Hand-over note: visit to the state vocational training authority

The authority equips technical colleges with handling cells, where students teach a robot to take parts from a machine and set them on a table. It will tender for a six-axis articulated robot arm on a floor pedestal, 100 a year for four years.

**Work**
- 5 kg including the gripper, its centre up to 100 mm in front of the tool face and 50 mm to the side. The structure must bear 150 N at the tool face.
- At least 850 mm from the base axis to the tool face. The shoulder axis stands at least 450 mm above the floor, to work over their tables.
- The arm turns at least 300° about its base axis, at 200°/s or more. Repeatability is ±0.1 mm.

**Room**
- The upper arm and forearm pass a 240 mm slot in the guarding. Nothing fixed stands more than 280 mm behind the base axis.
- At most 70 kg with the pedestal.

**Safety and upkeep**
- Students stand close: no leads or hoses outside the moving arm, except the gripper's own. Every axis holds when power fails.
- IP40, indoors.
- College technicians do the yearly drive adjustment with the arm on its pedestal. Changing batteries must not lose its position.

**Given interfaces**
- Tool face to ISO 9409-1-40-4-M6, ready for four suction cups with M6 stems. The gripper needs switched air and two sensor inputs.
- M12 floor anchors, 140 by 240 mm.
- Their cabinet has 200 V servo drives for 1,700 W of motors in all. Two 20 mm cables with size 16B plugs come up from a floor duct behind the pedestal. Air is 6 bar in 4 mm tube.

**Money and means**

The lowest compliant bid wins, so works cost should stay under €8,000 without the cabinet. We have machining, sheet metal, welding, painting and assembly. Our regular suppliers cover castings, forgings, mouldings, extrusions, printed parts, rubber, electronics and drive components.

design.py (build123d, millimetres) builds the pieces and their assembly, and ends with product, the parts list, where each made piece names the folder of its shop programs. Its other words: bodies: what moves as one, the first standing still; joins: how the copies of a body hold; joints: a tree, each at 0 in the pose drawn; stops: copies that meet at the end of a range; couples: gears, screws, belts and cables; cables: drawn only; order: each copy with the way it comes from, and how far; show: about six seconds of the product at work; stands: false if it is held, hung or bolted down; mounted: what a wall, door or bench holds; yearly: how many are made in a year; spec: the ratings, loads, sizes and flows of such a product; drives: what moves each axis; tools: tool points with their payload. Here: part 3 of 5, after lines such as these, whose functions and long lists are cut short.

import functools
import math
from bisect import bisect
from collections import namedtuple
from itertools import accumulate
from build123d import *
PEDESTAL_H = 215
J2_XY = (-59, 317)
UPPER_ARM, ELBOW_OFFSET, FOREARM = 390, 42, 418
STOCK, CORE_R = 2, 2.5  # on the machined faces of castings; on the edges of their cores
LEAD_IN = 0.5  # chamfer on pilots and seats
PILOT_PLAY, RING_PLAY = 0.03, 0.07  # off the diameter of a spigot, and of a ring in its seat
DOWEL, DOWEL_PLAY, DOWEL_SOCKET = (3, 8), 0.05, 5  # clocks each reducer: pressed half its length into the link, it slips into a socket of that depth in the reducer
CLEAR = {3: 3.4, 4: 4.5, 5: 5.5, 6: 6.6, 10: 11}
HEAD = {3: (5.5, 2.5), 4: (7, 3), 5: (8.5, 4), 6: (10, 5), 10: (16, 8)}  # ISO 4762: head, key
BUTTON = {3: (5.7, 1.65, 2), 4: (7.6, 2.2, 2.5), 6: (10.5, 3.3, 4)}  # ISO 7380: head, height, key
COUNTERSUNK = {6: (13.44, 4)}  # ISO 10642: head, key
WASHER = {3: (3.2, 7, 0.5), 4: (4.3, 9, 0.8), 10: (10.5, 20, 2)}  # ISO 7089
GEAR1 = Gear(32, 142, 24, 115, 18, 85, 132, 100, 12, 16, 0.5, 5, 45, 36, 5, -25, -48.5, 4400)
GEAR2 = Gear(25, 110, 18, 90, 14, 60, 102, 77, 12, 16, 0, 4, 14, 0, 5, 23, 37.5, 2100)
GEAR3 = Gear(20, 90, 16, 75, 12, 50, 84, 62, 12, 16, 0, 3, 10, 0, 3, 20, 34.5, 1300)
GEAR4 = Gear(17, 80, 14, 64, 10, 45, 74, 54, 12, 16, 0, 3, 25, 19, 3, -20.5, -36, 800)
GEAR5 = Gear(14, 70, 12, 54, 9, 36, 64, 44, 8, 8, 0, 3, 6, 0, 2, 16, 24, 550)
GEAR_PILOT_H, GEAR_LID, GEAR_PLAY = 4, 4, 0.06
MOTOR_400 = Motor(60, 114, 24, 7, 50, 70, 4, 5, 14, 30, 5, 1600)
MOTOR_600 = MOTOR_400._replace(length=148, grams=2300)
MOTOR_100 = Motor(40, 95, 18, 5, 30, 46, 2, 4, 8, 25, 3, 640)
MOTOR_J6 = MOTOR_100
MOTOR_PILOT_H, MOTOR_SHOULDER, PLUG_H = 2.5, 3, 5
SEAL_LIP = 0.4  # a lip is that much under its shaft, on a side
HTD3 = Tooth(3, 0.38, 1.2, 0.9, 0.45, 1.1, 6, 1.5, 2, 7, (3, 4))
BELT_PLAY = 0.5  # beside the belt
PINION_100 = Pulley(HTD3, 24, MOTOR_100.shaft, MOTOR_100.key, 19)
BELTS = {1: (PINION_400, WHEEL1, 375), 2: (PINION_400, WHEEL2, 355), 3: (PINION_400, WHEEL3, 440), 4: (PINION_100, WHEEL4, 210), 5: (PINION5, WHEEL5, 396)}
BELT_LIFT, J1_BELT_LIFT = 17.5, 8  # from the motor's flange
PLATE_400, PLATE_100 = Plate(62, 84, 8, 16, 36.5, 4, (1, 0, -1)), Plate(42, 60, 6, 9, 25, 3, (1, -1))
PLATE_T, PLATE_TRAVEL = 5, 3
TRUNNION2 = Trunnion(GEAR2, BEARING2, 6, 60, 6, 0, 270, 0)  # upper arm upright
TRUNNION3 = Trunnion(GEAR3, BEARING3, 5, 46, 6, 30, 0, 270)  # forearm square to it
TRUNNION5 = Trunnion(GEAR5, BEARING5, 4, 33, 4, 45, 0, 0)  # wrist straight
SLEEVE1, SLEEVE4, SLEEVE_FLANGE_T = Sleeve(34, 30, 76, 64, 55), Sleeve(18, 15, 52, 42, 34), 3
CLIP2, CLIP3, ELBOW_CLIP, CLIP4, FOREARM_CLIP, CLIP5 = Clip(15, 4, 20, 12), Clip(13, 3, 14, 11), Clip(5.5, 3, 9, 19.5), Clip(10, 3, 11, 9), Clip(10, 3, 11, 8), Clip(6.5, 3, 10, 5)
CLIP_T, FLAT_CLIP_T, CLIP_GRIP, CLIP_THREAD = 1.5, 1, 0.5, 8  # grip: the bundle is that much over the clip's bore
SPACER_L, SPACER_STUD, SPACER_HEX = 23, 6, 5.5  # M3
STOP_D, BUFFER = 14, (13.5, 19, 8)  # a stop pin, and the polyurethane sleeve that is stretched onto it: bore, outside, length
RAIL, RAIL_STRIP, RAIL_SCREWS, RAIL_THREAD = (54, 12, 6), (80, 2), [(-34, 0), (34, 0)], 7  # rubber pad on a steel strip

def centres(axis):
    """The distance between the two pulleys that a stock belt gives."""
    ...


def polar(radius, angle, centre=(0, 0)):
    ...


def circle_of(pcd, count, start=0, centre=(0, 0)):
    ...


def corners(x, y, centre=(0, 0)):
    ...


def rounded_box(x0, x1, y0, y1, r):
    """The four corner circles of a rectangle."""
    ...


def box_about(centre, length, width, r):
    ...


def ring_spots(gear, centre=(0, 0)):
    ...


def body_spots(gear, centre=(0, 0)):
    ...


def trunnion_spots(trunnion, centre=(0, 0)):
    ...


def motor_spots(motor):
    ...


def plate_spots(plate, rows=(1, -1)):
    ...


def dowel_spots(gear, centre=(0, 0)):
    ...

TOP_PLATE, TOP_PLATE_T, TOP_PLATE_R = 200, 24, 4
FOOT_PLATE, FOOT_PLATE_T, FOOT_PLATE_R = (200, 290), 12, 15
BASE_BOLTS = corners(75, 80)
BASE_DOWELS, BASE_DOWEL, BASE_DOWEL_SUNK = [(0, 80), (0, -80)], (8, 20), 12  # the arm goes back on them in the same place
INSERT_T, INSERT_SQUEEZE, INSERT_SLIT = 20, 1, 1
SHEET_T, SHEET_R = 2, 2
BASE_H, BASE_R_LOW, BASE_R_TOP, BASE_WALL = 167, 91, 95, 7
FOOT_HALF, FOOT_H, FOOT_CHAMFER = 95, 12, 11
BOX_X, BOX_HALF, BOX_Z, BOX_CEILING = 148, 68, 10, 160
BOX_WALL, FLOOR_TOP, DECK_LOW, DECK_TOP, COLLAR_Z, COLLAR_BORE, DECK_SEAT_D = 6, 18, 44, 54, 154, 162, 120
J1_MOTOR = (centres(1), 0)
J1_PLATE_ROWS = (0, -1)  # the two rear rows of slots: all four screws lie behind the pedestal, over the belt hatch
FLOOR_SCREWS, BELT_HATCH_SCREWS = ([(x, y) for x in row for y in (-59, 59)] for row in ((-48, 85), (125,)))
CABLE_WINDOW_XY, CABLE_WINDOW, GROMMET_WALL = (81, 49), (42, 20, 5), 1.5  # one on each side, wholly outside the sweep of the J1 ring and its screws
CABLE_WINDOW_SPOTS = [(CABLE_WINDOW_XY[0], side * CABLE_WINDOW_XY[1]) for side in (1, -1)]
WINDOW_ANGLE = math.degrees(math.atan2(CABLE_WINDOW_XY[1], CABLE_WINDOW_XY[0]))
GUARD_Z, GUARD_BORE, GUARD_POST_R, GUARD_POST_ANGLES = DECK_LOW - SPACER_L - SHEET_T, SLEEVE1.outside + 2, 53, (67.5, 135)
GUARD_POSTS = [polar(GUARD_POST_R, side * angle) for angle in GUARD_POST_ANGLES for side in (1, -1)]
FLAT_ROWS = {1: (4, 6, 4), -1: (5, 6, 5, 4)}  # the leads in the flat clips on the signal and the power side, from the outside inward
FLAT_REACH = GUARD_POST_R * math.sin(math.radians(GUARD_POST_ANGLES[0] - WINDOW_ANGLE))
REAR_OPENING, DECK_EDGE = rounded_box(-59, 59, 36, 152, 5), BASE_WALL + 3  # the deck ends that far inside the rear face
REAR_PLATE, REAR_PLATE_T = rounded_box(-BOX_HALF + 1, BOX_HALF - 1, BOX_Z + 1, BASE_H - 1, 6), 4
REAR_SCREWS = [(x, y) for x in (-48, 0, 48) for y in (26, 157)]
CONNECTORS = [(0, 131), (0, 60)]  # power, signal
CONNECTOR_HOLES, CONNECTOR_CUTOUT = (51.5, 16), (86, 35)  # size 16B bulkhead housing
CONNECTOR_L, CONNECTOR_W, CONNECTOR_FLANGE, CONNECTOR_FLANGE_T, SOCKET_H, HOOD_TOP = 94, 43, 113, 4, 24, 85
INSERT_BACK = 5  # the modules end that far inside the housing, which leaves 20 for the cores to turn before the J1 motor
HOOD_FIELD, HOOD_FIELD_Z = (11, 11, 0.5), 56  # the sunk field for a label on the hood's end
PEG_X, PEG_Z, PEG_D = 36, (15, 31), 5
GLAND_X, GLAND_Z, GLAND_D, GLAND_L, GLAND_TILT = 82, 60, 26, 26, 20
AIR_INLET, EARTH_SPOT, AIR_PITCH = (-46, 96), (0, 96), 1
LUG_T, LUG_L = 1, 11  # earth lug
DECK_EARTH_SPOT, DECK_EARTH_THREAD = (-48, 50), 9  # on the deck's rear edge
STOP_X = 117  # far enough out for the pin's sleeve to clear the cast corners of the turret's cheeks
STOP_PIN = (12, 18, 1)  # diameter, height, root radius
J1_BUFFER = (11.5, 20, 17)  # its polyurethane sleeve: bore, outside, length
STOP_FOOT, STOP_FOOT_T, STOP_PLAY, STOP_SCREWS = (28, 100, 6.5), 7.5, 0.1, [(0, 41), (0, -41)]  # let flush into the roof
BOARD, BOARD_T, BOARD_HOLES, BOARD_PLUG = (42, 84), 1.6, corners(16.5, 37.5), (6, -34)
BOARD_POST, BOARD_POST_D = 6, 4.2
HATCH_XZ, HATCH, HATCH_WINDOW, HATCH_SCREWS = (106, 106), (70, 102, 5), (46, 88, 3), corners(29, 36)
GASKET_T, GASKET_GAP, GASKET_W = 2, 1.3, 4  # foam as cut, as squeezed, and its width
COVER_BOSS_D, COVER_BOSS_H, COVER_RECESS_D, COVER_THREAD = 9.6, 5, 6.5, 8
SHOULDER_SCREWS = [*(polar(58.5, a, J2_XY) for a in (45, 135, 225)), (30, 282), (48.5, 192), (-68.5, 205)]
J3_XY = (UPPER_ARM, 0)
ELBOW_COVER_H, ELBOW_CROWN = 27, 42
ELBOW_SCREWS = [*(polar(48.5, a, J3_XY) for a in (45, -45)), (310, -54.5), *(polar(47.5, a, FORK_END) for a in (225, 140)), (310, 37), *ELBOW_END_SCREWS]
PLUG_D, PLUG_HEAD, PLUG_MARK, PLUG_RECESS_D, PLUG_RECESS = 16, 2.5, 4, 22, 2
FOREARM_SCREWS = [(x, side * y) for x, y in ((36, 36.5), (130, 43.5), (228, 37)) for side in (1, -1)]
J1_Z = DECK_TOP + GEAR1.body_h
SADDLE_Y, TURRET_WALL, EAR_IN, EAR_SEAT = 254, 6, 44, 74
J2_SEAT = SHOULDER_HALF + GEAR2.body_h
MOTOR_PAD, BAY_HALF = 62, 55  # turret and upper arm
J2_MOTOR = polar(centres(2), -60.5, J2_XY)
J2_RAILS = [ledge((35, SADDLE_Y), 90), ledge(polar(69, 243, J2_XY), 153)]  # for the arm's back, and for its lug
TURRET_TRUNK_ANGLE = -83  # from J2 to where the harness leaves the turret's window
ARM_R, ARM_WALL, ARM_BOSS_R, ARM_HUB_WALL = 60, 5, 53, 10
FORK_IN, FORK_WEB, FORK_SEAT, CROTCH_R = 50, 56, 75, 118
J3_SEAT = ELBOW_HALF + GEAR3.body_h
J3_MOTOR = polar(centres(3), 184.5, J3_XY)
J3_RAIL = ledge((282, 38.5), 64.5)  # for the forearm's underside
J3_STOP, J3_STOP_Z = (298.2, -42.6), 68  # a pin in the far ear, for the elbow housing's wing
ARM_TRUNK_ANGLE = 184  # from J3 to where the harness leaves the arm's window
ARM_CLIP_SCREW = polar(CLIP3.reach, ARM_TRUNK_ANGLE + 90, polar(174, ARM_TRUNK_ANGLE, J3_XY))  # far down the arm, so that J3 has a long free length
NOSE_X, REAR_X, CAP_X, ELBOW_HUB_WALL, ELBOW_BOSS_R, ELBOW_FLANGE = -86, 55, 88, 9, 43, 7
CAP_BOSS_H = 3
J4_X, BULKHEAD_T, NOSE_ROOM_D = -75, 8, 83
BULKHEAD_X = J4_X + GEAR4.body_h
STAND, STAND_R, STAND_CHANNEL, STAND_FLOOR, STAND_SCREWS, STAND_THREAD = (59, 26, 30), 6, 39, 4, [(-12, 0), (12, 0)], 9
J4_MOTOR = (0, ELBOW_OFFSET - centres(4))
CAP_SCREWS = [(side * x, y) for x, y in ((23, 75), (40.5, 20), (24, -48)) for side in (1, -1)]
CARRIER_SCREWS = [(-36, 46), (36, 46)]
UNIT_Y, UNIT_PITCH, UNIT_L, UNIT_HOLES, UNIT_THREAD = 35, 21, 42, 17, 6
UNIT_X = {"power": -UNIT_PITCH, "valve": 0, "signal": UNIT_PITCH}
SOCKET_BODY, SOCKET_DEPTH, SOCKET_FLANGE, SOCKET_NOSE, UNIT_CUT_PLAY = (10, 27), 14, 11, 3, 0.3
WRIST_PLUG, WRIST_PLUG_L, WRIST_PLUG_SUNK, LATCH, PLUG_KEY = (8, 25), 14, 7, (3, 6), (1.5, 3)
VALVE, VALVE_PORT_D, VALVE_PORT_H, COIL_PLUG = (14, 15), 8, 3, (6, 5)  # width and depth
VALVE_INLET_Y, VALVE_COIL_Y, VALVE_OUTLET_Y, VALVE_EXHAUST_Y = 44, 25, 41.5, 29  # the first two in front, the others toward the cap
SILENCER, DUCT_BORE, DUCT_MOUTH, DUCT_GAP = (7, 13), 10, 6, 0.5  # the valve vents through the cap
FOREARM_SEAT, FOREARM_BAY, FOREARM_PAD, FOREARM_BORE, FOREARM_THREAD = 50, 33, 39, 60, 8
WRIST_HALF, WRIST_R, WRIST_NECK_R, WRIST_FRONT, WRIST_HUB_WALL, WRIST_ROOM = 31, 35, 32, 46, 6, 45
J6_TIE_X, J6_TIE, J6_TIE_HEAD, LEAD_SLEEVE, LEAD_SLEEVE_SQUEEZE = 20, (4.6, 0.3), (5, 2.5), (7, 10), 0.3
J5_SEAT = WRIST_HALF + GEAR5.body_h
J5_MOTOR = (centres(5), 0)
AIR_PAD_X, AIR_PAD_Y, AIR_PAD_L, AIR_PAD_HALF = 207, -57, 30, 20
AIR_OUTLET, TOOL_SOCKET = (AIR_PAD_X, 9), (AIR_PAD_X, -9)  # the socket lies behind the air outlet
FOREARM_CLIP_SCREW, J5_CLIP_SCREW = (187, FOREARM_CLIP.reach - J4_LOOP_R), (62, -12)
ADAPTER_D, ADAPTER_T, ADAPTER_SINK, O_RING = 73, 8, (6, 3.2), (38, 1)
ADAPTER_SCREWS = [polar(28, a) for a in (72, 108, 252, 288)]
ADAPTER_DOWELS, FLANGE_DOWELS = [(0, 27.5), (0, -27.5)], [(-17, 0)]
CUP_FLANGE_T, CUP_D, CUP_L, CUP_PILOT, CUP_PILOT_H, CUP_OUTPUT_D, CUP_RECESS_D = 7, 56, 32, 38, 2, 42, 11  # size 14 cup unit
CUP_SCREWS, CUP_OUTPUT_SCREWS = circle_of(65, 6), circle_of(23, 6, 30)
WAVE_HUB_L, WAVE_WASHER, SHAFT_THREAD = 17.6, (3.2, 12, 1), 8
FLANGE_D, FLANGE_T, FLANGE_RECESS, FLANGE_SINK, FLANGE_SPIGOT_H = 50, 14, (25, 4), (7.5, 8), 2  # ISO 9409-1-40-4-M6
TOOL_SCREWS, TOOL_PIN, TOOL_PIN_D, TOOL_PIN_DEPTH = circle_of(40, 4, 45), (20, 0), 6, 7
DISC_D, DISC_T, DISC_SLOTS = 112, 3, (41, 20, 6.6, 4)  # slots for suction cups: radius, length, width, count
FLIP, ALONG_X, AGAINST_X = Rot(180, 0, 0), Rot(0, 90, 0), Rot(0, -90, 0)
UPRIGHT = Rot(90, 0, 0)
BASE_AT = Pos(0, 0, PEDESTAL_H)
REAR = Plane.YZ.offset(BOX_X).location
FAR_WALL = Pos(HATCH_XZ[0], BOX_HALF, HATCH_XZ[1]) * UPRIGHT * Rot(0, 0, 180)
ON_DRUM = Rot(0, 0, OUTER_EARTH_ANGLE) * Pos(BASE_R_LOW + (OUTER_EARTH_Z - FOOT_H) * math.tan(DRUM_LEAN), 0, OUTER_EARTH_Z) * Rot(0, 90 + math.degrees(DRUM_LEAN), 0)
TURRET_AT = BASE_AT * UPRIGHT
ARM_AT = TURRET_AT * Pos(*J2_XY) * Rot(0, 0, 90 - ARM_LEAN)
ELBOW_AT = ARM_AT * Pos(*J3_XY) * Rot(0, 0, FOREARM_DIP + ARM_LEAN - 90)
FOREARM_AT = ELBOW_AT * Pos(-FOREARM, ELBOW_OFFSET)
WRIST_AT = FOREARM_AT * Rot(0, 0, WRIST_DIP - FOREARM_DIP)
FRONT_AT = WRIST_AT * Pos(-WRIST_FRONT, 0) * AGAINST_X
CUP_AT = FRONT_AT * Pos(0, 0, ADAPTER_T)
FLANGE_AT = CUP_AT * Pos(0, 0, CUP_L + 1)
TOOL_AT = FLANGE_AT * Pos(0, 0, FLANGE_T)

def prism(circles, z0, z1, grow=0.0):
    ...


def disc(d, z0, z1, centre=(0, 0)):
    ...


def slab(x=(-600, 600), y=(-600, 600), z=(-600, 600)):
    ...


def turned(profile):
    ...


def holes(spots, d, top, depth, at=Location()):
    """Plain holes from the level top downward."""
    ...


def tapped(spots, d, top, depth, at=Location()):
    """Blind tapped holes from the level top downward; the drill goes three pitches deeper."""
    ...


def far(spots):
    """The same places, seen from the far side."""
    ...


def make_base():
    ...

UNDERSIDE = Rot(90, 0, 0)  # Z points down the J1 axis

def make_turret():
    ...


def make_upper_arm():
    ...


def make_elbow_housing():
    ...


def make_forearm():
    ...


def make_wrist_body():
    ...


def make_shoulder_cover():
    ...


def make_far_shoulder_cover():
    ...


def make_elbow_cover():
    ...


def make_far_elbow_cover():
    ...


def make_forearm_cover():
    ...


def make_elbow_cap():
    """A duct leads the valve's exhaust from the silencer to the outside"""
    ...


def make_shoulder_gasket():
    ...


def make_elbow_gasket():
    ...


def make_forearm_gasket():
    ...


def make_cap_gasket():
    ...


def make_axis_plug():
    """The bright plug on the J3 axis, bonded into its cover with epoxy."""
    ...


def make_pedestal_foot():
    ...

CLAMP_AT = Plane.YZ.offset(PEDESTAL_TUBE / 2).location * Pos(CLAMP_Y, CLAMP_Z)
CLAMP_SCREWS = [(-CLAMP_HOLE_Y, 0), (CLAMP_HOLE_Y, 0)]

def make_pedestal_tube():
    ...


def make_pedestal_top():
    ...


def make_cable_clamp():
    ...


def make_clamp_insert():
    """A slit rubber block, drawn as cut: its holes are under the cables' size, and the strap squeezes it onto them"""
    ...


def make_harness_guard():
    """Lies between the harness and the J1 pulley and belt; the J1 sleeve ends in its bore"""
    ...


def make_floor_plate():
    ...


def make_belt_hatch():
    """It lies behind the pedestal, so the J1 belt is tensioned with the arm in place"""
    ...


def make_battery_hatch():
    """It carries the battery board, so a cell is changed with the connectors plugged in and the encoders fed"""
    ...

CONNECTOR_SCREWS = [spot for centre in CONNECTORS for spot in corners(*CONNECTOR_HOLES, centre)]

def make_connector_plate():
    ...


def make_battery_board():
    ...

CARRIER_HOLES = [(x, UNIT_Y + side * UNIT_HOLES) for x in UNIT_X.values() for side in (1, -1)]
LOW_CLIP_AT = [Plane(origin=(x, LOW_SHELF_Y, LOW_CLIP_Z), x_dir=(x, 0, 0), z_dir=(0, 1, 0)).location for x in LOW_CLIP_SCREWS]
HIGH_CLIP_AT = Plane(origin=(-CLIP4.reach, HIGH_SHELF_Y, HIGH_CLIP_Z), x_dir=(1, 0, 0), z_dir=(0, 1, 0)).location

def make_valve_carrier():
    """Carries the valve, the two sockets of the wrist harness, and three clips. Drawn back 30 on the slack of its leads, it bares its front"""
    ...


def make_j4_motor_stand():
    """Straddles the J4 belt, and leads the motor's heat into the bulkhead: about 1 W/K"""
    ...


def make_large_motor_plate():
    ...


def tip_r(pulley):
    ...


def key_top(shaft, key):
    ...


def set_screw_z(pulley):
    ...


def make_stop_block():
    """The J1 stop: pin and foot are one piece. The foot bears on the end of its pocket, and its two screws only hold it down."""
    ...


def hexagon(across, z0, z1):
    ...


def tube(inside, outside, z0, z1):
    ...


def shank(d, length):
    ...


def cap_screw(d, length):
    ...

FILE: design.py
def button_screw(d, length):
    head, high, key = BUTTON[d]
    return turned([*shank(d, length), (head / 2, 0), (head / 2, 0.15 * high), (0.45 * head, 0.4 * high), (0.35 * head, 0.77 * high), (0.23 * head, high), (0, high)]).cut(hexagon(key, 0.35 * high, high))


def countersunk_screw(d, length):
    head, key = COUNTERSUNK[d]
    return turned([*shank(d, length)[:-1], (d / 2, (d - head) / 2), (head / 2, 0), (0, 0)]).cut(hexagon(key, -0.4 * d, 0))


def set_screw(d, length):
    return turned([*shank(d, length), (0, 0)]).cut(hexagon(d / 2, -0.39 * length, 0))


def washer(d):
    return tube(*WASHER[d][:2], 0, WASHER[d][2])


def dowel(d, length):
    return turned([(0, 0), (0.4 * d, 0), (d / 2, d / 10), (d / 2, length - d / 10), (0.4 * d, length), (0, length)])


def hex_spacer():
    return hexagon(SPACER_HEX, 0, SPACER_L).fuse(disc(3, -SPACER_STUD, 0)).cut(disc(3, SPACER_L - 8, SPACER_L))


def with_key(shaft, d, key, z0, z1):
    return shaft.fuse(slab(x=(d / 2 - key / 2, key_top(d, key)), y=(-key / 2, key / 2), z=sorted((z0, z1))))


def flexspline_r(size):
    return round(1.27 * size, 1)


def gear_thread(gear):
    return 2.5 * gear.screw + 2

def gear_ring(gear, sleeve=None):
    """Outer ring of the crossed roller bearing, with the flexspline and the input shaft's lid."""
    flex, race, lid, cup = flexspline_r(gear.size), gear.body / 2 + GEAR_PLAY, gear.ring_h - GEAR_LID, 3 - gear.body_h
    outside, eye = (gear.ring - RING_PLAY) / 2, gear.shaft / 2 + 2 + GEAR_PLAY
    vee = [(race, lid), (race, lid / 2 + 1.5), (race + 1.5, lid / 2), (race, lid / 2 - 1.5), (race, 0)]
    ring = turned([(outside - 0.3, 0), (outside, 0.3), (outside, gear.ring_h), (eye, gear.ring_h), (eye, lid), (flex - 0.8, lid), (flex - 0.8, cup), (flex, cup), (flex, lid), *vee])
    return ring.cut(*holes(ring_spots(gear), CLEAR[gear.screw], gear.ring_h, gear.ring_h), *(holes(circle_of(sleeve.pcd, 3), 3, gear.ring_h, GEAR_LID - 0.4) if sleeve else []))


def gear_spline(gear):
    """Circular spline, with the bearing's inner ring and the pilot."""
    flex, race, lid, face = flexspline_r(gear.size) + GEAR_PLAY, gear.body / 2, gear.ring_h - GEAR_LID, -gear.body_h
    pilot, eye, end = (gear.pilot - PILOT_PLAY) / 2, gear.shaft / 2 + 2 + GEAR_PLAY, -gear.body_h - GEAR_PILOT_H
    vee = [(race, lid / 2 - 1.5), (race + 1.5, lid / 2), (race, lid / 2 + 1.5), (race, lid - 0.1)]
    spline = turned([(eye, end), (pilot - 0.3, end), (pilot, end + 0.3), (pilot, face), (race, face), *vee, (flex, lid - 0.1), (flex, face + 2), (eye, face + 2)])
    return spline.cut(*holes(body_spots(gear), gear.screw, face + gear_thread(gear), gear_thread(gear)), *holes(dowel_spots(gear), DOWEL[0] + DOWEL_PLAY, face + DOWEL_SOCKET, DOWEL_SOCKET))


def wave_generator(gear):
    """Input shaft with the elliptical cam and its thin bearing, drawn round."""
    cam, collar, shaft, bore, low = flexspline_r(gear.size) - 0.8 - GEAR_PLAY, gear.shaft / 2 + 2, gear.shaft / 2, gear.bore / 2, 3 - gear.body_h
    middle = [(collar, low - 0.9), (collar + 2, low - 0.9), (collar + 2, low), (cam, low), (cam, low + gear.size / 2.5), (collar, low + gear.size / 2.5)]
    if gear.bore:
        profile = [(bore, gear.tip), (shaft - 0.3, gear.tip), (shaft, gear.tip + 0.3), (shaft, gear.shoulder), (collar, gear.shoulder), *middle, (collar, gear.ring_h - 0.5), (bore, gear.ring_h - 0.5)]
    else:
        profile = [(0, -gear.body_h - 3), (collar, -gear.body_h - 3), *middle, (collar, gear.shoulder), (shaft, gear.shoulder), (shaft, gear.tip - 0.3), (shaft - 0.3, gear.tip), (0, gear.tip)]
    return with_key(turned(profile), gear.shaft, gear.key, gear.shoulder, gear.tip - math.copysign(1, gear.tip))


CUP_FLEX, CUP_THREAD, WAVE_SCREW_Z = flexspline_r(14), 8, 12.5


def cup_housing():
    flange, waist, pilot, race, flex = ADAPTER_D / 2, CUP_D / 2, (CUP_PILOT - PILOT_PLAY) / 2, CUP_OUTPUT_D / 2 + GEAR_PLAY, CUP_FLEX + GEAR_PLAY
    outside = [(pilot, -CUP_PILOT_H), (pilot, 0), (flange - 0.5, 0), (flange, 0.5), (flange, CUP_FLANGE_T - 0.5), (flange - 0.5, CUP_FLANGE_T), (waist, CUP_FLANGE_T)]
    seam = [(waist, 14.5), (waist - 0.4, 15), (waist, 15.5), (waist, CUP_L - 0.5), (waist - 0.5, CUP_L)]
    inside = [(race, CUP_L), (race, 28), (race + 1.5, 26.5), (race, 25), (race, 21.9), (flex, 21.9), (flex, -CUP_PILOT_H)]
    return turned(outside + seam + inside).cut(*holes(CUP_SCREWS, CLEAR[4], CUP_FLANGE_T, CUP_FLANGE_T))


def cup_output():
    race, face, recess = CUP_OUTPUT_D / 2, CUP_L + 1, CUP_RECESS_D / 2
    output = turned([(0, 22), (CUP_FLEX - 0.8, 22), (CUP_FLEX - 0.8, 2), (CUP_FLEX, 2), (CUP_FLEX, 22.1), (race, 22.1), (race, 25), (race + 1.5, 26.5), (race, 28), (race, face), (recess, face), (recess, face - 3), (0, face - 3)])
    return output.cut(*holes(CUP_OUTPUT_SCREWS, 4, face, CUP_THREAD), *holes(FLANGE_DOWELS, DOWEL[0] + DOWEL_PLAY, face, DOWEL_SOCKET))


def cup_wave_generator():
    bore, cam, hub = MOTOR_J6.shaft / 2, CUP_FLEX - 0.8 - GEAR_PLAY, PINION_100.hub / 2
    wave = turned([(bore, 0), (hub, 0), (hub, 3), (cam, 3), (cam, 9), (hub, 9), (hub, WAVE_HUB_L), (bore, WAVE_HUB_L)])
    return wave.cut(slab(x=(0, key_top(MOTOR_J6.shaft, MOTOR_J6.key) + 0.15), y=(-MOTOR_J6.key / 2, MOTOR_J6.key / 2)), disc(3, bore, hub + 1).moved(Pos(0, 0, WAVE_SCREW_Z) * ALONG_X))


def plug_spots(motor):
    """Power and brake, encoder."""
    return [(0.37 * motor.frame, side * 0.16 * motor.frame, motor.cap - motor.length - PLUG_H) for side in (-1, 1)]


def rotor_profile(motor, play=0.0):
    journal, core, back = motor.shaft / 2 + 1 + play, 0.27 * motor.frame + play, motor.cap + 4 - motor.length
    return [(0, back - 3 - play), (journal, back - 3 - play), (journal, back / 1.4 - play), (core, back / 1.4 - play), (core, play - 10), (journal, play - 10), (journal, MOTOR_SHOULDER)]


def motor_notch(motor):
    """From the motor's middle to the notches that run along its corners."""
    return motor.pcd / math.sqrt(8) - HEAD[motor.screw][0] / 2 - 0.7


def motor_case(motor):
    """Stator, brake and encoder in their case, with two plugs beside the encoder cap."""
    half, notch, shoulder = motor.frame / 2, motor_notch(motor), motor.cap - motor.length
    flange, stator = prism(rounded_box(-half, half, -half, half, 3), -motor.flange, 0), prism(rounded_box(-half, half, -half, half, 3), shoulder, -motor.flange)
    stator = stator.cut(*[prism(box_about(c, 2 * (half - notch), 2 * (half - notch), 3), shoulder, 0) for c in corners(half, half)])
    cap = prism(rounded_box(1 - half, 0.22 * motor.frame, -notch, notch, 4), -motor.length, shoulder)
    plugs = [prism(box_about((x, y), 0.22 * motor.frame, 0.26 * motor.frame, 1), z, shoulder) for x, y, z in plug_spots(motor)]
    case = flange.fuse(stator, cap, disc(motor.pilot - PILOT_PLAY, 0, MOTOR_PILOT_H), *plugs)
    return case.cut(turned([*rotor_profile(motor, GEAR_PLAY), (0, MOTOR_SHOULDER)]), *holes(circle_of(motor.pcd, motor.count, 45) + circle_of(motor.pcd, 4 - motor.count, 135), CLEAR[motor.screw], 0, motor.flange))


def motor_rotor(motor):
    r = motor.shaft / 2
    rotor = turned([*rotor_profile(motor), (r, MOTOR_SHOULDER), (r, motor.reach - LEAD_IN), (r - LEAD_IN, motor.reach), (0, motor.reach)])
    return with_key(rotor, motor.shaft, motor.key, 4.5, motor.reach - 1)


def j6_rotor():
    return motor_rotor(MOTOR_J6).cut(*tapped([(0, 0)], 3, MOTOR_J6.reach, SHAFT_THREAD))


def belt(axis):
    """It runs from the motor's pulley at the origin to the reducer's; its teeth are drawn on the free spans only"""
    pinion, wheel, _ = BELTS[axis]
    tooth, span, (r0, r1) = pinion.tooth, centres(axis), (tip_r(pinion), tip_r(wheel))
    path, slant = [(0, 0, r0), (span, 0, r1)], math.asin((r1 - r0) / span)
    band = prism(path, 0, tooth.width, tooth.back).cut(prism(path, -1, tooth.width + 1))
    free = [k * tooth.pitch for k in range(1, int(span / tooth.pitch)) if math.sqrt(2.5 * r0 * tooth.depth) + tooth.groove < k * tooth.pitch < span * math.cos(slant) - math.sqrt(2.5 * r1 * tooth.depth) - tooth.groove]
    r = r0 - 0.2 * tooth.groove
    spots = [(s * math.cos(slant) - r * math.sin(slant), side * (s * math.sin(slant) + r * math.cos(slant))) for s in free for side in (1, -1)]
    return band.fuse(*holes(spots, 1.7 * tooth.groove, tooth.width, tooth.width))


def bearing_ring(bearing, inner):
    """The balls are drawn as a ridge on the inner ring"""
    depth, middle = (bearing.outside - bearing.bore) / 2, bearing.width / 2
    race, face = bearing.bore / 2 + 0.32 * depth + GEAR_PLAY * (not inner), (bearing.bore if inner else bearing.outside) / 2
    return turned([(face, 0), (race, 0), (race, middle - 1.5), (race + 1.5, middle), (race, middle + 1.5), (race, bearing.width), (face, bearing.width)])


def lip_seal(seal):
    shaft, outside, width = seal[0] / 2, seal[1] / 2, seal[2]
    return turned([(outside, 0), (outside, width), (shaft + 1, width), (shaft - SEAL_LIP, 2), (shaft - SEAL_LIP, 1), (shaft + 1.5, 1), (shaft + 2, width - 1.5), (outside - 1.5, width - 1.5), (outside - 1.5, 0)])


def clip_tab(screw, reach, thickness):
    half = HEAD[screw][0] / 2
    return disc(2 * half, 0, thickness).fuse(slab(x=(0, reach), y=(-half, half), z=(0, thickness))).cut(disc(CLEAR[screw], -1, thickness))


def harness_clip(clip):
    """A cushioned loop round the harness, with a tab for one screw"""
    half = HEAD[clip.screw][0] / 2
    loop = tube(clip.bore, clip.bore + 2 * CLIP_T, -half, half).moved(Pos(clip.reach, 0, clip.rise) * UPRIGHT)
    stem = slab(x=(clip.reach - 2, clip.reach + 2), y=(-half, half), z=(0, clip.rise - clip.bore / 2))
    return clip_tab(clip.screw, clip.reach, CLIP_T).fuse(stem, loop)


def flat_lanes(row):
    """Where leads lie side by side: off the row's middle, off the guard, and their radius."""
    return [(edge + d / 2 - sum(row) / 2, FLAT_CLIP_T + (d - CLIP_GRIP) / 2, (d - CLIP_GRIP) / 2) for edge, d in zip([0, *accumulate(row)], row)]


def flat_clip(row):
    """A cushioned band, drawn tight round a flat row of leads"""
    lanes, half = flat_lanes(row), HEAD[3][0] / 2
    hull = [lanes[-1], max(lanes, key=lambda lane: lane[2]), lanes[0]]
    band = prism(hull, -half, half, FLAT_CLIP_T).cut(prism(hull, -half, half)).moved(Pos(FLAT_REACH, 0) * UPRIGHT)
    return clip_tab(3, FLAT_REACH, FLAT_CLIP_T).fuse(band)


NOTCH_LANE = motor_notch(MOTOR_J6) + LEAD_SLEEVE[0] / 2
LEAD_D = {60: (5, 4), 40: (4, 3)}  # by a motor's frame: power and brake, encoder


def lead_sleeve(k):
    outside, length = LEAD_SLEEVE
    return tube(LEAD_D[MOTOR_J6.frame][k] - CLIP_GRIP, outside, -length / 2, length / 2)


def motor_tie():
    """It rides over the two sleeves; its lock lies in a free notch."""
    (width, thickness), half, notch, r = J6_TIE, MOTOR_J6.frame / 2, motor_notch(MOTOR_J6), 0.1
    edges = [(*polar(side * notch, turn + 90, polar(half, turn)), r) for turn in (0, 90, 180, 270) for side in (-1, 1)]
    upper, lower = ((NOTCH_LANE, side * NOTCH_LANE, LEAD_SLEEVE[0] / 2 - LEAD_SLEEVE_SQUEEZE + r) for side in (1, -1))
    path = [*edges[:2], upper, *edges[2:], lower]
    lock = slab(x=(0.1, J6_TIE_HEAD[1]), y=(-J6_TIE_HEAD[0] / 2, J6_TIE_HEAD[0] / 2), z=(-width / 2 - 1, width / 2 + 1)).moved(Rot(0, 0, 135) * Pos((half + notch) / math.sqrt(2), 0))
    return prism(path, -width / 2, width / 2, thickness - r).cut(prism(path, -width, width, 0.02 - r)).fuse(lock)


def buffer_strip():
    return prism(box_about((0, 0), RAIL_STRIP[0], RAIL[1], 2), 0, RAIL_STRIP[1]).cut(*holes(RAIL_SCREWS, CLEAR[4], RAIL_STRIP[1], RAIL_STRIP[1]))


def buffer_pad():
    return prism(box_about((0, 0), RAIL[0], RAIL[1], 2), RAIL_STRIP[1], RAIL[2])


def deck_grommet():
    """A slit lining for a cable window in the deck; the harness is tied to it"""
    window, top = box_about((0, 0), *CABLE_WINDOW), DECK_TOP + STOCK
    return prism(window, DECK_LOW, top).fuse(prism(window, top, top + 2, 0.5)).cut(prism(window, 0, BASE_H, -GROMMET_WALL))


def pegs(z):
    return [disc(PEG_D, -CONNECTOR_W / 2 - 3, CONNECTOR_W / 2 + 3).moved(Pos(x, 0, z) * UPRIGHT) for x in (-PEG_X, PEG_X)]


def connector_socket():
    housing = prism(box_about((0, 0), CONNECTOR_FLANGE, CONNECTOR_W, 4), 0, CONNECTOR_FLANGE_T).fuse(prism(box_about((0, 0), CONNECTOR_L, CONNECTOR_W - 1, 5), 1, SOCKET_H), *pegs(PEG_Z[0]))
    insert = prism(box_about((0, 0), CONNECTOR_CUTOUT[0] - 2, CONNECTOR_CUTOUT[1] - 1, 2), INSERT_BACK, SOCKET_H + 12)
    return housing.fuse(insert).cut(prism(box_about((0, 0), *CONNECTOR_CUTOUT, 2), 0, INSERT_BACK), *holes(corners(*CONNECTOR_HOLES), CLEAR[4], CONNECTOR_FLANGE_T, CONNECTOR_FLANGE_T))


GLAND_WAY = Vector(0, -math.cos(math.radians(GLAND_TILT)), -math.sin(math.radians(GLAND_TILT)))


def connector_hood():
    """A side-entry hood; an elbow gland at its far end turns the cable down."""
    with BuildPart() as hood:
        add(prism(box_about((0, 0), CONNECTOR_L, CONNECTOR_W, 5), SOCKET_H, HOOD_TOP))
        fillet(hood.edges().group_by(Axis.Z)[-1], 4)
        add(pegs(PEG_Z[1]))
        add(prism(box_about((0, 0), CONNECTOR_CUTOUT[0] - 1.8, CONNECTOR_CUTOUT[1] - 0.8, 2), SOCKET_H, SOCKET_H + 12.2), mode=Mode.SUBTRACT)
        add(prism(box_about((0, 0), *HOOD_FIELD[:2], 1), -HOOD_FIELD[2], 1).moved(Pos(-CONNECTOR_L / 2, 0, HOOD_FIELD_Z) * AGAINST_X), mode=Mode.SUBTRACT)
        side = Pos(0, 0, GLAND_Z) * ALONG_X
        add([disc(GLAND_D, CONNECTOR_L / 2, GLAND_X).moved(side), hexagon(GLAND_D + 4, CONNECTOR_L / 2, CONNECTOR_L / 2 + 6).moved(side)])
        with Locations(Plane(origin=(GLAND_X, 0, GLAND_Z), z_dir=GLAND_WAY).location):
            Sphere(GLAND_D / 2 + 1)
            Cylinder(GLAND_D / 2 - 0.5, GLAND_L, align=(Align.CENTER, Align.CENTER, Align.MIN))
    return hood.part


def connector_lever():
    """A sprung stirrup that hooks the hood's pegs to the socket's."""
    side, end, low, high = CONNECTOR_W / 2 + 0.5, CONNECTOR_L / 2 + 6, PEG_Z[0] - 6, PEG_Z[1] + 6
    cheeks = prism([(PEG_X, PEG_Z[1], 6), (PEG_X, PEG_Z[0], 6), (end + 2, PEG_Z[1] - 4, 4)], -side - 2, side + 2).moved(UPRIGHT)
    hooks = [prism(rounded_box(0, PEG_X + PEG_D / 2, z - PEG_D / 2, z + PEG_D / 2, PEG_D / 2 - 0.01), -50, 50).moved(UPRIGHT) for z in PEG_Z]
    return cheeks.cut(slab(x=(0, end), y=(-side, side), z=(low, high)), *hooks)


def air_fitting():
    return turned([(2, -13), (5, -13), (5, 0), (4.5, 4), (4.5, 7), (2, 7)]).fuse(hexagon(14, 0, 4).cut(disc(4, 0, 4)))


def bulkhead_nut():
    return hexagon(14, 0, 4).cut(disc(10, 0, 4))


def earth_lug():
    barrel = disc(3.6, 6, LUG_L).moved(Pos(0, 0, 1.8) * Rot(-90, 0, 0))
    return disc(8, 0, LUG_T).fuse(slab(x=(-1.8, 1.8), y=(0, 8), z=(0, LUG_T)), barrel).cut(disc(4.3, -1, 2))


def tool_socket():
    """IEC 61076-2-104, four poles: 24 V, 0 V and two inputs, for a vacuum switch or grip sensors."""
    return turned([(0, -12), (4, -12), (4, 6), (2.8, 6), (2.8, 1), (0, 1)]).fuse(hexagon(11, 0, 2.5).cut(disc(8, 0, 2.5)))


def carried_unit(width, depth):
    """The flange of a socket or the body of the valve, with two tapped holes in its back."""
    return prism(box_about((0, 0), width, UNIT_L, 2), -depth, 0).cut(*holes([(0, -UNIT_HOLES), (0, UNIT_HOLES)], 3, 0, UNIT_THREAD))


def plug_section(z0, z1, play=0.0):
    """A rib at one end keys the plug."""
    width, length = WRIST_PLUG
    return prism(box_about((0, 0), width, length, 1), z0, z1, play).cut(slab(x=(play - width / 2 + PLUG_KEY[0], PLUG_KEY[1] - play - width / 2 + PLUG_KEY[0]), y=(length / 2 - PLUG_KEY[0] + play, length)))


def wrist_socket():
    """Its latch's catch lies toward +X."""
    housing = carried_unit(SOCKET_FLANGE, UNIT_THREAD + 1).fuse(prism(box_about((0, 0), *SOCKET_BODY, 1), -SOCKET_DEPTH, SOCKET_NOSE))
    return housing.cut(plug_section(SOCKET_NOSE - WRIST_PLUG_SUNK, SOCKET_NOSE + 1, GEAR_PLAY))


def wrist_plug():
    """With the thumb piece of its latch; the hook lies inside the socket"""
    back, (out, width) = SOCKET_NOSE - WRIST_PLUG_SUNK + WRIST_PLUG_L, LATCH
    edge = WRIST_PLUG[0] / 2
    latch = slab(x=(edge - 1, edge + out), y=(-width / 2, width / 2), z=(SOCKET_NOSE + 0.5, back)).cut(slab(x=(edge, edge + out / 2), z=(SOCKET_NOSE + 2.5, back + 1)))
    return plug_section(SOCKET_NOSE - WRIST_PLUG_SUNK, back).fuse(latch)


def solenoid_valve():
    """The inlet and the coil's plug in front; the outlet and the exhaust toward the cap."""
    depth = VALVE[1]
    inlet, outlet = disc(VALVE_PORT_D, -depth - VALVE_PORT_H, -depth, (0, VALVE_INLET_Y - UNIT_Y)), disc(VALVE_PORT_D, 0, SHEET_T + VALVE_PORT_H, (0, VALVE_OUTLET_Y - UNIT_Y))
    coil = prism(box_about((0, VALVE_COIL_Y - UNIT_Y), *COIL_PLUG, 1), -depth - VALVE_PORT_H, -depth)
    return carried_unit(*VALVE).fuse(inlet, outlet, coil).cut(disc(5, -UNIT_THREAD, 0, (0, VALVE_EXHAUST_Y - UNIT_Y)))


def silencer():
    return hexagon(8, 0, 3).fuse(disc(5, -4, 0), disc(SILENCER[0], 3, SILENCER[1]))


# ================================================================ where the pieces lie
def origin(at, point=(0, 0, 0)):
    return (at * Pos(*point)).position


def way(at, direction=(0, 0, 1)):
    return origin(at, direction) - origin(at)


# Each belt stage: the reducer, the motor's flange (Z along its shaft), the turn that brings its plugs to the harness, and the belt's lift.
Stage = namedtuple("Stage", "gear gear_at motor plate plate_at plug_turn lift carrier")
STAGES = {
    1: Stage(GEAR1, BASE_AT * Pos(0, 0, J1_Z), MOTOR_400, PLATE_400, BASE_AT * Pos(*J1_MOTOR, DECK_LOW) * Rot(0, 180, 0), -90, J1_BELT_LIFT, "base"),
    2: Stage(GEAR2, TURRET_AT * Pos(*J2_XY, J2_SEAT), MOTOR_600, PLATE_400, TURRET_AT * Pos(*J2_MOTOR, MOTOR_PAD) * Rot(0, 0, 90), 0, BELT_LIFT, "turret"),
    3: Stage(GEAR3, ARM_AT * Pos(*J3_XY, J3_SEAT), MOTOR_400, PLATE_400, ARM_AT * Pos(*J3_MOTOR, MOTOR_PAD), 90, BELT_LIFT, "upper arm"),
    4: Stage(GEAR4, ELBOW_AT * Pos(J4_X, ELBOW_OFFSET) * AGAINST_X, MOTOR_100, PLATE_100, ELBOW_AT * Pos(BULKHEAD_X + BULKHEAD_T + STAND[2] + PLATE_T, J4_MOTOR[1]) * AGAINST_X * Rot(0, 0, 90), 0, BELT_LIFT, "elbow"),
    5: Stage(GEAR5, FOREARM_AT * Pos(0, 0, J5_SEAT), MOTOR_100, PLATE_100, FOREARM_AT * Pos(*J5_MOTOR, FOREARM_PAD), 0, BELT_LIFT, "forearm"),
}
GEAR_AT = {n: stage.gear_at for n, stage in STAGES.items()}
SPLINE_AT = GEAR_AT | {2: ARM_AT * Pos(0, 0, J2_SEAT), 3: ELBOW_AT * Pos(0, 0, J3_SEAT), 5: WRIST_AT * Pos(0, 0, J5_SEAT)}
PLATE_AT = {n: stage.plate_at for n, stage in STAGES.items()}
MOTOR_AT = {n: stage.plate_at * Rot(0, 0, stage.plug_turn) for n, stage in STAGES.items()} | {6: FRONT_AT * Rot(0, 0, 180)}
ROTOR_AT, BELT_AT, WAVE_AT, PINION_AT, WHEEL_AT = {6: MOTOR_AT[6]}, {}, {6: MOTOR_AT[6] * Pos(0, 0, ADAPTER_T)}, {}, {}
for n, stage in STAGES.items():
    tooth, shaft = BELTS[n][0].tooth, way(stage.plate_at)
    toward = origin(stage.gear_at) - origin(stage.plate_at)
    toward -= shaft * toward.dot(shaft)
    ROTOR_AT[n] = Plane(origin(stage.plate_at), x_dir=toward, z_dir=shaft).location
    WAVE_AT[n] = Plane(origin(stage.gear_at), x_dir=toward, z_dir=way(stage.gear_at)).location
    BELT_AT[n] = ROTOR_AT[n] * Pos(0, 0, stage.lift)
    flanged_below, flanged_above = Pos(0, 0, -BELT_PLAY - tooth.flange), Pos(0, 0, tooth.width + BELT_PLAY + tooth.flange) * FLIP
    PINION_AT[n] = BELT_AT[n] * (flanged_above if n == 1 else flanged_below)
    WHEEL_AT[n] = BELT_AT[n] * Pos(centres(n), 0) * (flanged_below if n == 1 else flanged_above)

FAR_SIDE = {2: TURRET_AT * Pos(*J2_XY) * FLIP, 3: ARM_AT * Pos(*J3_XY) * FLIP, 5: FOREARM_AT * FLIP}
TRUNNIONS = {2: (TRUNNION2, J2_SEAT), 3: (TRUNNION3, J3_SEAT), 5: (TRUNNION5, J5_SEAT)}
TRUNNION_AT = {n: FAR_SIDE[n] * Pos(0, 0, level) for n, (_, level) in TRUNNIONS.items()}
BEARING_AT = {n: TRUNNION_AT[n] * Pos(0, 0, -t.gear.body_h - t.bearing.width) for n, (t, _) in TRUNNIONS.items()}
SLEEVE_AT = {n: GEAR_AT[n] * Pos(0, 0, STAGES[n].gear.ring_h) for n in (1, 4)}
REAR_PLATE_AT = BASE_AT * REAR
CONNECTOR_AT = [REAR_PLATE_AT * Pos(*centre, REAR_PLATE_T) for centre in CONNECTORS]
EARTH_AT = REAR_PLATE_AT * Pos(*EARTH_SPOT) * Rot(0, 180, 0)
DECK_EARTH_AT, OUTER_EARTH_AT = REAR_PLATE_AT * Pos(*DECK_EARTH_SPOT, -DECK_EDGE), BASE_AT * ON_DRUM
HATCH_AT = BASE_AT * FAR_WALL * Pos(0, 0, -SHEET_T)
BOARD_AT = HATCH_AT * Pos(0, 0, BOARD_POST)
CARRIER_AT = ELBOW_AT * Pos(REAR_X, 0) * ALONG_X
UNIT_AT = {name: CARRIER_AT * Pos(x, UNIT_Y) * Rot(0, 0, 180 * (x < 0)) for name, x in UNIT_X.items()}  # the latches face outward
ELBOW_CLIP_AT = [CARRIER_AT * at for at in LOW_CLIP_AT]
STAND_AT = ELBOW_AT * ALONG_X * Pos(*J4_MOTOR, BULKHEAD_X + BULKHEAD_T)
AIR_OUTLET_AT, TOOL_SOCKET_AT = (FOREARM_AT * UNDERSIDE * Pos(*spot, -AIR_PAD_Y) for spot in (AIR_OUTLET, TOOL_SOCKET))
J6_TIE_AT = WRIST_AT * Pos(J6_TIE_X, 0) * ALONG_X
RAIL_AT = [*(TURRET_AT * at for at in J2_RAILS), ARM_AT * J3_RAIL]
STOP_AT, J3_STOP_AT = BASE_AT * Pos(STOP_X, 0, BASE_H), ARM_AT * Pos(*J3_STOP, -FORK_IN)
UNDER_GUARD, FOREARM_POST_AT = BASE_AT * Pos(0, 0, GUARD_Z) * FLIP, FOREARM_AT * Pos(*FOREARM_CLIP_SCREW, FOREARM_BAY) * FLIP
FLAT_CLIP_AT = {side: UNDER_GUARD * Pos(*polar(GUARD_POST_R, -side * GUARD_POST_ANGLES[0])) * Rot(0, 0, side * (90 - WINDOW_ANGLE)) for side in FLAT_ROWS}
J2_CLIP_SCREW = 1  # the trunnion's screw that holds the clip
CLIPS = {
    "J2 harness clip": (CLIP2, TRUNNION_AT[2] * Pos(*trunnion_spots(TRUNNION2)[J2_CLIP_SCREW], TRUNNION2.flange) * Rot(0, 0, 90 - TURRET_TRUNK_ANGLE)),
    "J3 harness clip": (CLIP3, ARM_AT * Pos(*ARM_CLIP_SCREW, -J3_STOP_Z) * FLIP * Rot(0, 0, 90 - ARM_TRUNK_ANGLE)),
    "Elbow harness clip": (ELBOW_CLIP, ELBOW_CLIP_AT[0]),
    "J4 harness clip": (CLIP4, CARRIER_AT * HIGH_CLIP_AT),
    "Forearm harness clip": (FOREARM_CLIP, FOREARM_POST_AT * Pos(0, 0, SPACER_L) * Rot(0, 0, 90)),
    "J5 harness clip": (CLIP5, FOREARM_AT * Pos(*J5_CLIP_SCREW, -FOREARM_SEAT) * FLIP * Rot(0, 0, 90)),
}
CLIP_AT = {name: at for name, (_, at) in CLIPS.items()}
COVER_SEATS = {"shoulder": (TURRET_AT, EAR_SEAT, SHOULDER_SCREWS, "turret"), "elbow": (ARM_AT, FORK_SEAT, ELBOW_SCREWS, "upper arm"), "forearm": (FOREARM_AT, FOREARM_SEAT, FOREARM_SCREWS, "forearm")}


def at_spots(at, spots, z=0):
    return [at * Pos(x, y, z) for x, y in spots]


def over_key(at, pulley):
    return [at * Pos(key_top(pulley.bore, pulley.key) + pulley.tooth.set_screw[1], 0, set_screw_z(pulley)) * ALONG_X]


# Every set of fasteners: the piece, the body that carries it, and its places. All threads but the earth screws' take medium thread locker.
FASTENERS = {}
for n, ring, spline, on_ring, on_spline in ((1, "M5x35", "M5x20", "turret", "base"), (2, "M4x25", "M4x20", "turret", "upper arm"), (3, "M3x25", "M3x16", "upper arm", "elbow"), (4, "M3x20", "M3x16", "forearm", "elbow"), (5, "M3x18", "M3x12", "forearm", "wrist")):
    gear, _, motor, plate, _, _, _, carrier = STAGES[n]
    wall = {1: DECK_TOP - DECK_LOW, 2: ARM_HUB_WALL, 3: ELBOW_HUB_WALL, 4: BULKHEAD_T, 5: WRIST_HUB_WALL}[n]
    large = plate is PLATE_400
    slots = at_spots(PLATE_AT[n] * (FLIP if n == 4 else Pos(0, 0, PLATE_T)), plate_spots(plate, J1_PLATE_ROWS) if n == 1 else plate_spots(plate))
    FASTENERS |= {
        f"J{n} ring": (f"Screw {ring}", on_ring, at_spots(GEAR_AT[n] * (FLIP if gear.bore else Pos(0, 0, gear.ring_h)), ring_spots(gear))),
        f"J{n} spline": (f"Screw {spline}", on_spline, at_spots(SPLINE_AT[n] * FLIP, body_spots(gear), gear.body_h + wall)),
        f"J{n} dowel": ("Dowel 3x8", on_spline, at_spots(SPLINE_AT[n], dowel_spots(gear), -gear.body_h - DOWEL[1] / 2)),
        f"J{n} motor": ("Screw M5x12" if large else "Screw M4x10", carrier, at_spots(PLATE_AT[n] * FLIP, far(motor_spots(motor)), motor.flange)),
        f"J{n} plate washers": (f"Washer M{plate.screw}", carrier, slots),
        f"J{n} plate": ("Screw M4x12" if large else "Screw M3x10", carrier, [at * Pos(0, 0, WASHER[plate.screw][2]) for at in slots]),
        f"J{n} motor pulley": ("Set screw M4x5" if large else "Set screw M3x4", f"J{n} rotor", over_key(PINION_AT[n], BELTS[n][0])),
        f"J{n} pulley": ("Set screw M4x5" if large else "Set screw M3x4", f"J{n} input", over_key(WHEEL_AT[n], BELTS[n][1])),
    }
for n, size in ((2, "M4x16"), (3, "M3x12"), (5, "M3x10")):
    trunnion, _ = TRUNNIONS[n]
    FASTENERS[f"J{n} trunnion"] = (f"Screw {size}", STAGES[n].carrier, [TRUNNION_AT[n] * Pos(*spot, trunnion.flange + CLIP_T * (n == 2 and k == J2_CLIP_SCREW)) for k, spot in enumerate(trunnion_spots(trunnion))])
for name, (at, level, spots, link) in COVER_SEATS.items():
    FASTENERS[f"{name} cover"] = ("Screw M3x12", link, at_spots(at, spots, level + GASKET_GAP + COVER_BOSS_H))
    FASTENERS[f"far {name} cover"] = ("Screw M3x12", link, at_spots(at * FLIP, far(spots), level + GASKET_GAP + COVER_BOSS_H))
FASTENERS |= {
    "J1 sleeve": ("Screw M3x6", "turret", at_spots(SLEEVE_AT[1], circle_of(SLEEVE1.pcd, 3), SLEEVE_FLANGE_T)),
    "J4 sleeve": ("Screw M3x6", "forearm", at_spots(SLEEVE_AT[4], circle_of(SLEEVE4.pcd, 3), SLEEVE_FLANGE_T)),
    "J4 stand": ("Screw M4x12", "elbow", at_spots(STAND_AT, STAND_SCREWS, STAND_FLOOR)),
    "guard posts": ("Hex spacer", "base", at_spots(UNDER_GUARD, GUARD_POSTS, GUARD_Z - DECK_LOW)),

    "guard": ("Screw M3x8", "base", at_spots(UNDER_GUARD, GUARD_POSTS[:2], FLAT_CLIP_T) + at_spots(UNDER_GUARD, GUARD_POSTS[2:])),
    "J3 clip": ("Screw M3x8", "upper arm", [CLIP_AT["J3 harness clip"] * Pos(0, 0, CLIP_T)]),
    "elbow clips": ("Screw M3x4", "elbow", [at * Pos(0, 0, CLIP_T) for at in ELBOW_CLIP_AT]),
    "J4 clip": ("Screw M3x4", "elbow", [CLIP_AT["J4 harness clip"] * Pos(0, 0, CLIP_T)]),
    "forearm post": ("Hex spacer", "forearm", [FOREARM_POST_AT]),
    "forearm clips": ("Screw M3x8", "forearm", [CLIP_AT[f"{name} harness clip"] * Pos(0, 0, CLIP_T) for name in ("Forearm", "J5")]),
    "J2 back rail": ("Screw M4x8", "turret", at_spots(RAIL_AT[0], RAIL_SCREWS, RAIL_STRIP[1])),
    "J2 front rail": ("Screw M4x8", "turret", at_spots(RAIL_AT[1], RAIL_SCREWS, RAIL_STRIP[1])),
    "J3 rail": ("Screw M4x8", "upper arm", at_spots(RAIL_AT[2], RAIL_SCREWS, RAIL_STRIP[1])),
    "J6 motor": ("Screw M4x10", "wrist", at_spots(FRONT_AT * FLIP, far(motor_spots(MOTOR_J6)), MOTOR_J6.flange)),
    "J6 wave generator": ("Set screw M3x4", "J6 rotor", [WAVE_AT[6] * Pos(key_top(MOTOR_J6.shaft, MOTOR_J6.key) + HTD3.set_screw[1], 0, WAVE_SCREW_Z) * ALONG_X]),
    "J6 shaft end": ("Button screw M3x8", "J6 rotor", [WAVE_AT[6] * Pos(0, 0, WAVE_HUB_L + WAVE_WASHER[2])]),
    "J6 dowels": ("Dowel 3x8", "wrist", at_spots(FRONT_AT, ADAPTER_DOWELS, -DOWEL[1] / 2)),
    "J6 adapter": ("Screw M3x12", "wrist", at_spots(FRONT_AT, ADAPTER_SCREWS, ADAPTER_T - ADAPTER_SINK[1])),
    "J6 reducer": ("Screw M4x12", "wrist", at_spots(CUP_AT, CUP_SCREWS, CUP_FLANGE_T)),
    "flange dowel": ("Dowel 3x8", "flange", at_spots(FLANGE_AT * FLIP, far(FLANGE_DOWELS), -DOWEL[1] / 2)),
    "tool flange": ("Screw M4x12", "flange", at_spots(FLANGE_AT, CUP_OUTPUT_SCREWS, FLANGE_T - FLANGE_SINK[1])),
    "tool disc": ("Button screw M6x10", "flange", at_spots(TOOL_AT, TOOL_SCREWS, DISC_T)),
    "cap": ("Screw M3x10", "elbow", at_spots(CARRIER_AT, CAP_SCREWS, GASKET_GAP + CAP_BOSS_H)),
    "carrier": ("Screw M3x8", "elbow", at_spots(CARRIER_AT, CARRIER_SCREWS, SHEET_T)),
    "valve and sockets": ("Screw M3x6", "elbow", at_spots(CARRIER_AT, CARRIER_HOLES, SHEET_T)),
    "floor plate": ("Button screw M4x8", "base", at_spots(BASE_AT * FLIP, FLOOR_SCREWS, SHEET_T - BOX_Z)),
    "belt hatch": ("Button screw M4x8", "base", at_spots(BASE_AT * FLIP, BELT_HATCH_SCREWS, SHEET_T - BOX_Z)),
    "battery hatch": ("Button screw M4x8", "base", at_spots(HATCH_AT * FLIP, HATCH_SCREWS)),
    "connector plate": ("Screw M4x10", "base", at_spots(REAR_PLATE_AT, REAR_SCREWS, REAR_PLATE_T)),
    "connectors": ("Screw M4x8", "base", at_spots(REAR_PLATE_AT, CONNECTOR_SCREWS, REAR_PLATE_T + CONNECTOR_FLANGE_T)),
    "earth": ("Screw M4x6", "base", [EARTH_AT * Pos(0, 0, 2 * LUG_T)]),
    "deck earth": ("Screw M4x10", "base", [DECK_EARTH_AT * Pos(0, 0, 2 * LUG_T)]),
    "outer earth": ("Button screw M4x8", "base", [OUTER_EARTH_AT * Pos(0, 0, LUG_T)]),
    "board posts": ("Standoff", "base", at_spots(BOARD_AT, BOARD_HOLES, -BOARD_POST)),
    "board": ("Screw M3x6", "base", at_spots(BOARD_AT, BOARD_HOLES, BOARD_T)),
    "stop": ("Countersunk screw M6x16", "base", at_spots(STOP_AT, STOP_SCREWS)),
    "base dowels": ("Dowel {}x{}".format(*BASE_DOWEL), "base", at_spots(BASE_AT, BASE_DOWELS, -BASE_DOWEL_SUNK)),
    "base washers": ("Washer M10", "base", at_spots(BASE_AT, BASE_BOLTS, FOOT_H)),
    "base": ("Screw M10x35", "base", at_spots(BASE_AT, BASE_BOLTS, FOOT_H + WASHER[10][2])),
    "cable clamp": ("Screw M5x8", "base", at_spots(CLAMP_AT, CLAMP_SCREWS, SHEET_T)),
}


def places(piece):
    return [at for name, _, spots in FASTENERS.values() if name == piece for at in spots]


def screws(d, length):
    return [at * cap_screw(d, length) for at in places(f"Screw M{d}x{length}")]


def spread(piece, spots):
    return [at * piece for at in spots]


LARGE, SMALL = (1, 2, 3), (4, 5)  # the axes whose motors have frame 60, and frame 40

if __name__ == "__main__":
    assembly = Compound(children=[
        make_pedestal_foot(),  # Pedestal foot-1
        Pos(0, 0, FOOT_PLATE_T) * make_pedestal_tube(),  # Pedestal tube-1
        Pos(0, 0, PEDESTAL_H - TOP_PLATE_T) * make_pedestal_top(),  # Pedestal top-1
        CLAMP_AT * make_cable_clamp(),  # Cable clamp-1
        CLAMP_AT * Pos(0, INSERT_T / 2) * UPRIGHT * make_clamp_insert(),  # Clamp insert-1
        BASE_AT * make_base(),  # Base-1
        BASE_AT * Pos(0, 0, BOX_Z - SHEET_T) * make_floor_plate(),  # Floor plate-1
        BASE_AT * Pos(0, 0, BOX_Z - SHEET_T) * make_belt_hatch(),  # Belt hatch-1
        *spread(deck_grommet(), at_spots(BASE_AT, CABLE_WINDOW_SPOTS)),  # Deck grommet
        BASE_AT * Pos(0, 0, GUARD_Z) * make_harness_guard(),  # Harness guard-1
        FLAT_CLIP_AT[1] * flat_clip(FLAT_ROWS[1]),  # Signal harness clip-1
        FLAT_CLIP_AT[-1] * flat_clip(FLAT_ROWS[-1]),  # Power harness clip-1
        STOP_AT * make_stop_block(),  # Stop block-1
        STOP_AT * tube(*J1_BUFFER[:2], STOP_PIN[2], STOP_PIN[2] + J1_BUFFER[2]),  # J1 stop buffer-1
        J3_STOP_AT * tube(*BUFFER[:2], 0, BUFFER[2]),  # Stop buffer-1
        J3_STOP_AT * Pos(0, 0, FORK_IN - J3_STOP_Z) * dowel(STOP_D, J3_STOP_Z - FORK_IN + BUFFER[2]),  # J3 stop pin-1
        *spread(buffer_strip(), RAIL_AT),  # Buffer strip
        *spread(buffer_pad(), RAIL_AT),  # Buffer pad
        REAR_PLATE_AT * make_connector_plate(),  # Connector plate-1
        HATCH_AT * make_battery_hatch(),  # Battery hatch-1
        BOARD_AT * make_battery_board(),  # Battery board-1
        *spread(connector_socket(), CONNECTOR_AT),  # Connector socket
        *spread(connector_hood(), CONNECTOR_AT),  # Connector hood
        *spread(connector_lever(), [at * Rot(0, 0, turn) for at in CONNECTOR_AT for turn in (0, 180)]),  # Connector lever
        *spread(air_fitting(), [REAR_PLATE_AT * Pos(*AIR_INLET, REAR_PLATE_T), AIR_OUTLET_AT]),  # Air fitting
        REAR_PLATE_AT * Pos(*AIR_INLET) * FLIP * bulkhead_nut(),  # Bulkhead nut-1
        TOOL_SOCKET_AT * tool_socket(),  # Tool socket-1
        *spread(tube(4.3, 8, 0, LUG_T), [EARTH_AT, DECK_EARTH_AT, OUTER_EARTH_AT]),  # Earth lock washer
        *spread(earth_lug(), [at * Pos(0, 0, LUG_T) for at in (EARTH_AT, DECK_EARTH_AT)]),  # Earth lug
        TURRET_AT * make_turret(),  # Turret-1
        ARM_AT * make_upper_arm(),  # Upper arm-1
        ELBOW_AT * make_elbow_housing(),  # Elbow housing-1
        FOREARM_AT * make_forearm(),  # Forearm-1
        WRIST_AT * make_wrist_body(),  # Wrist body-1
        TURRET_AT * Pos(0, 0, EAR_SEAT + GASKET_GAP) * make_shoulder_cover(),  # Shoulder cover-1
        TURRET_AT * Pos(0, 0, -EAR_SEAT - GASKET_GAP) * make_far_shoulder_cover(),  # Far shoulder cover-1
        *spread(make_shoulder_gasket(), [TURRET_AT * Pos(0, 0, z) for z in (EAR_SEAT, -EAR_SEAT - GASKET_T)]),  # Shoulder gasket
        ARM_AT * Pos(0, 0, FORK_SEAT + GASKET_GAP) * make_elbow_cover(),  # Elbow cover-1
        ARM_AT * Pos(0, 0, -FORK_SEAT - GASKET_GAP) * make_far_elbow_cover(),  # Far elbow cover-1
        *spread(make_elbow_gasket(), [ARM_AT * Pos(0, 0, z) for z in (FORK_SEAT, -FORK_SEAT - GASKET_T)]),  # Elbow gasket
        *spread(make_axis_plug(), [ARM_AT * side * Pos(*J3_XY, FORK_SEAT + GASKET_GAP + ELBOW_COVER_H - PLUG_RECESS) for side in (Location(), FLIP)]),  # Axis plug
        *spread(make_forearm_cover(), [FOREARM_AT * side * Pos(0, 0, FOREARM_SEAT + GASKET_GAP) for side in (Location(), FLIP)]),  # Forearm cover
        *spread(make_forearm_gasket(), [FOREARM_AT * side * Pos(0, 0, FOREARM_SEAT) for side in (Location(), FLIP)]),  # Forearm gasket
        ELBOW_AT * make_elbow_cap(),  # Elbow cap-1
        CARRIER_AT * make_cap_gasket(),  # Cap gasket-1
        CARRIER_AT * make_valve_carrier(),  # Valve carrier-1
        UNIT_AT["valve"] * solenoid_valve(),  # Solenoid valve-1
        CARRIER_AT * Pos(0, VALVE_EXHAUST_Y) * silencer(),  # Silencer-1
        UNIT_AT["power"] * wrist_socket(),  # Wrist power socket-1
        UNIT_AT["power"] * wrist_plug(),  # Wrist power plug-1
        UNIT_AT["signal"] * wrist_socket(),  # Wrist signal socket-1
        UNIT_AT["signal"] * wrist_plug(),  # Wrist signal plug-1
        STAND_AT * make_j4_motor_stand(),  # J4 motor stand-1
        GEAR_AT[1] * gear_ring(GEAR1, SLEEVE1),  # J1 flexspline-1
        SPLINE_AT[1] * gear_spline(GEAR1),  # J1 circular spline-1
        WAVE_AT[1] * wave_generator(GEAR1),  # J1 wave generator-1
        GEAR_AT[2] * gear_ring(GEAR2),  # J2 flexspline-1
        SPLINE_AT[2] * gear_spline(GEAR2),  # J2 circular spline-1
        WAVE_AT[2] * wave_generator(GEAR2),  # J2 wave generator-1
        GEAR_AT[3] * gear_ring(GEAR3),  # J3 flexspline-1
        SPLINE_AT[3] * gear_spline(GEAR3),  # J3 circular spline-1
        WAVE_AT[3] * wave_generator(GEAR3),  # J3 wave generator-1
        GEAR_AT[4] * gear_ring(GEAR4, SLEEVE4),  # J4 flexspline-1
        SPLINE_AT[4] * gear_spline(GEAR4),  # J4 circular spline-1
        WAVE_AT[4] * wave_generator(GEAR4),  # J4 wave generator-1
        GEAR_AT[5] * gear_ring(GEAR5),  # J5 flexspline-1
        SPLINE_AT[5] * gear_spline(GEAR5),  # J5 circular spline-1
        WAVE_AT[5] * wave_generator(GEAR5),  # J5 wave generator-1
        CUP_AT * cup_output(),  # J6 flexspline-1
        CUP_AT * cup_housing(),  # J6 circular spline-1
        WAVE_AT[6] * cup_wave_generator(),  # J6 wave generator-1
        *spread(motor_case(MOTOR_400), [MOTOR_AT[1], MOTOR_AT[3]]),  # Large motor stator
        *spread(motor_rotor(MOTOR_400), [ROTOR_AT[1], ROTOR_AT[3]]),  # Large motor rotor
        MOTOR_AT[2] * motor_case(MOTOR_600),  # J2 motor stator-1
        ROTOR_AT[2] * motor_rotor(MOTOR_600),  # J2 motor rotor-1
        *spread(make_large_motor_plate(), [PLATE_AT[n] for n in LARGE]),  # Large motor plate
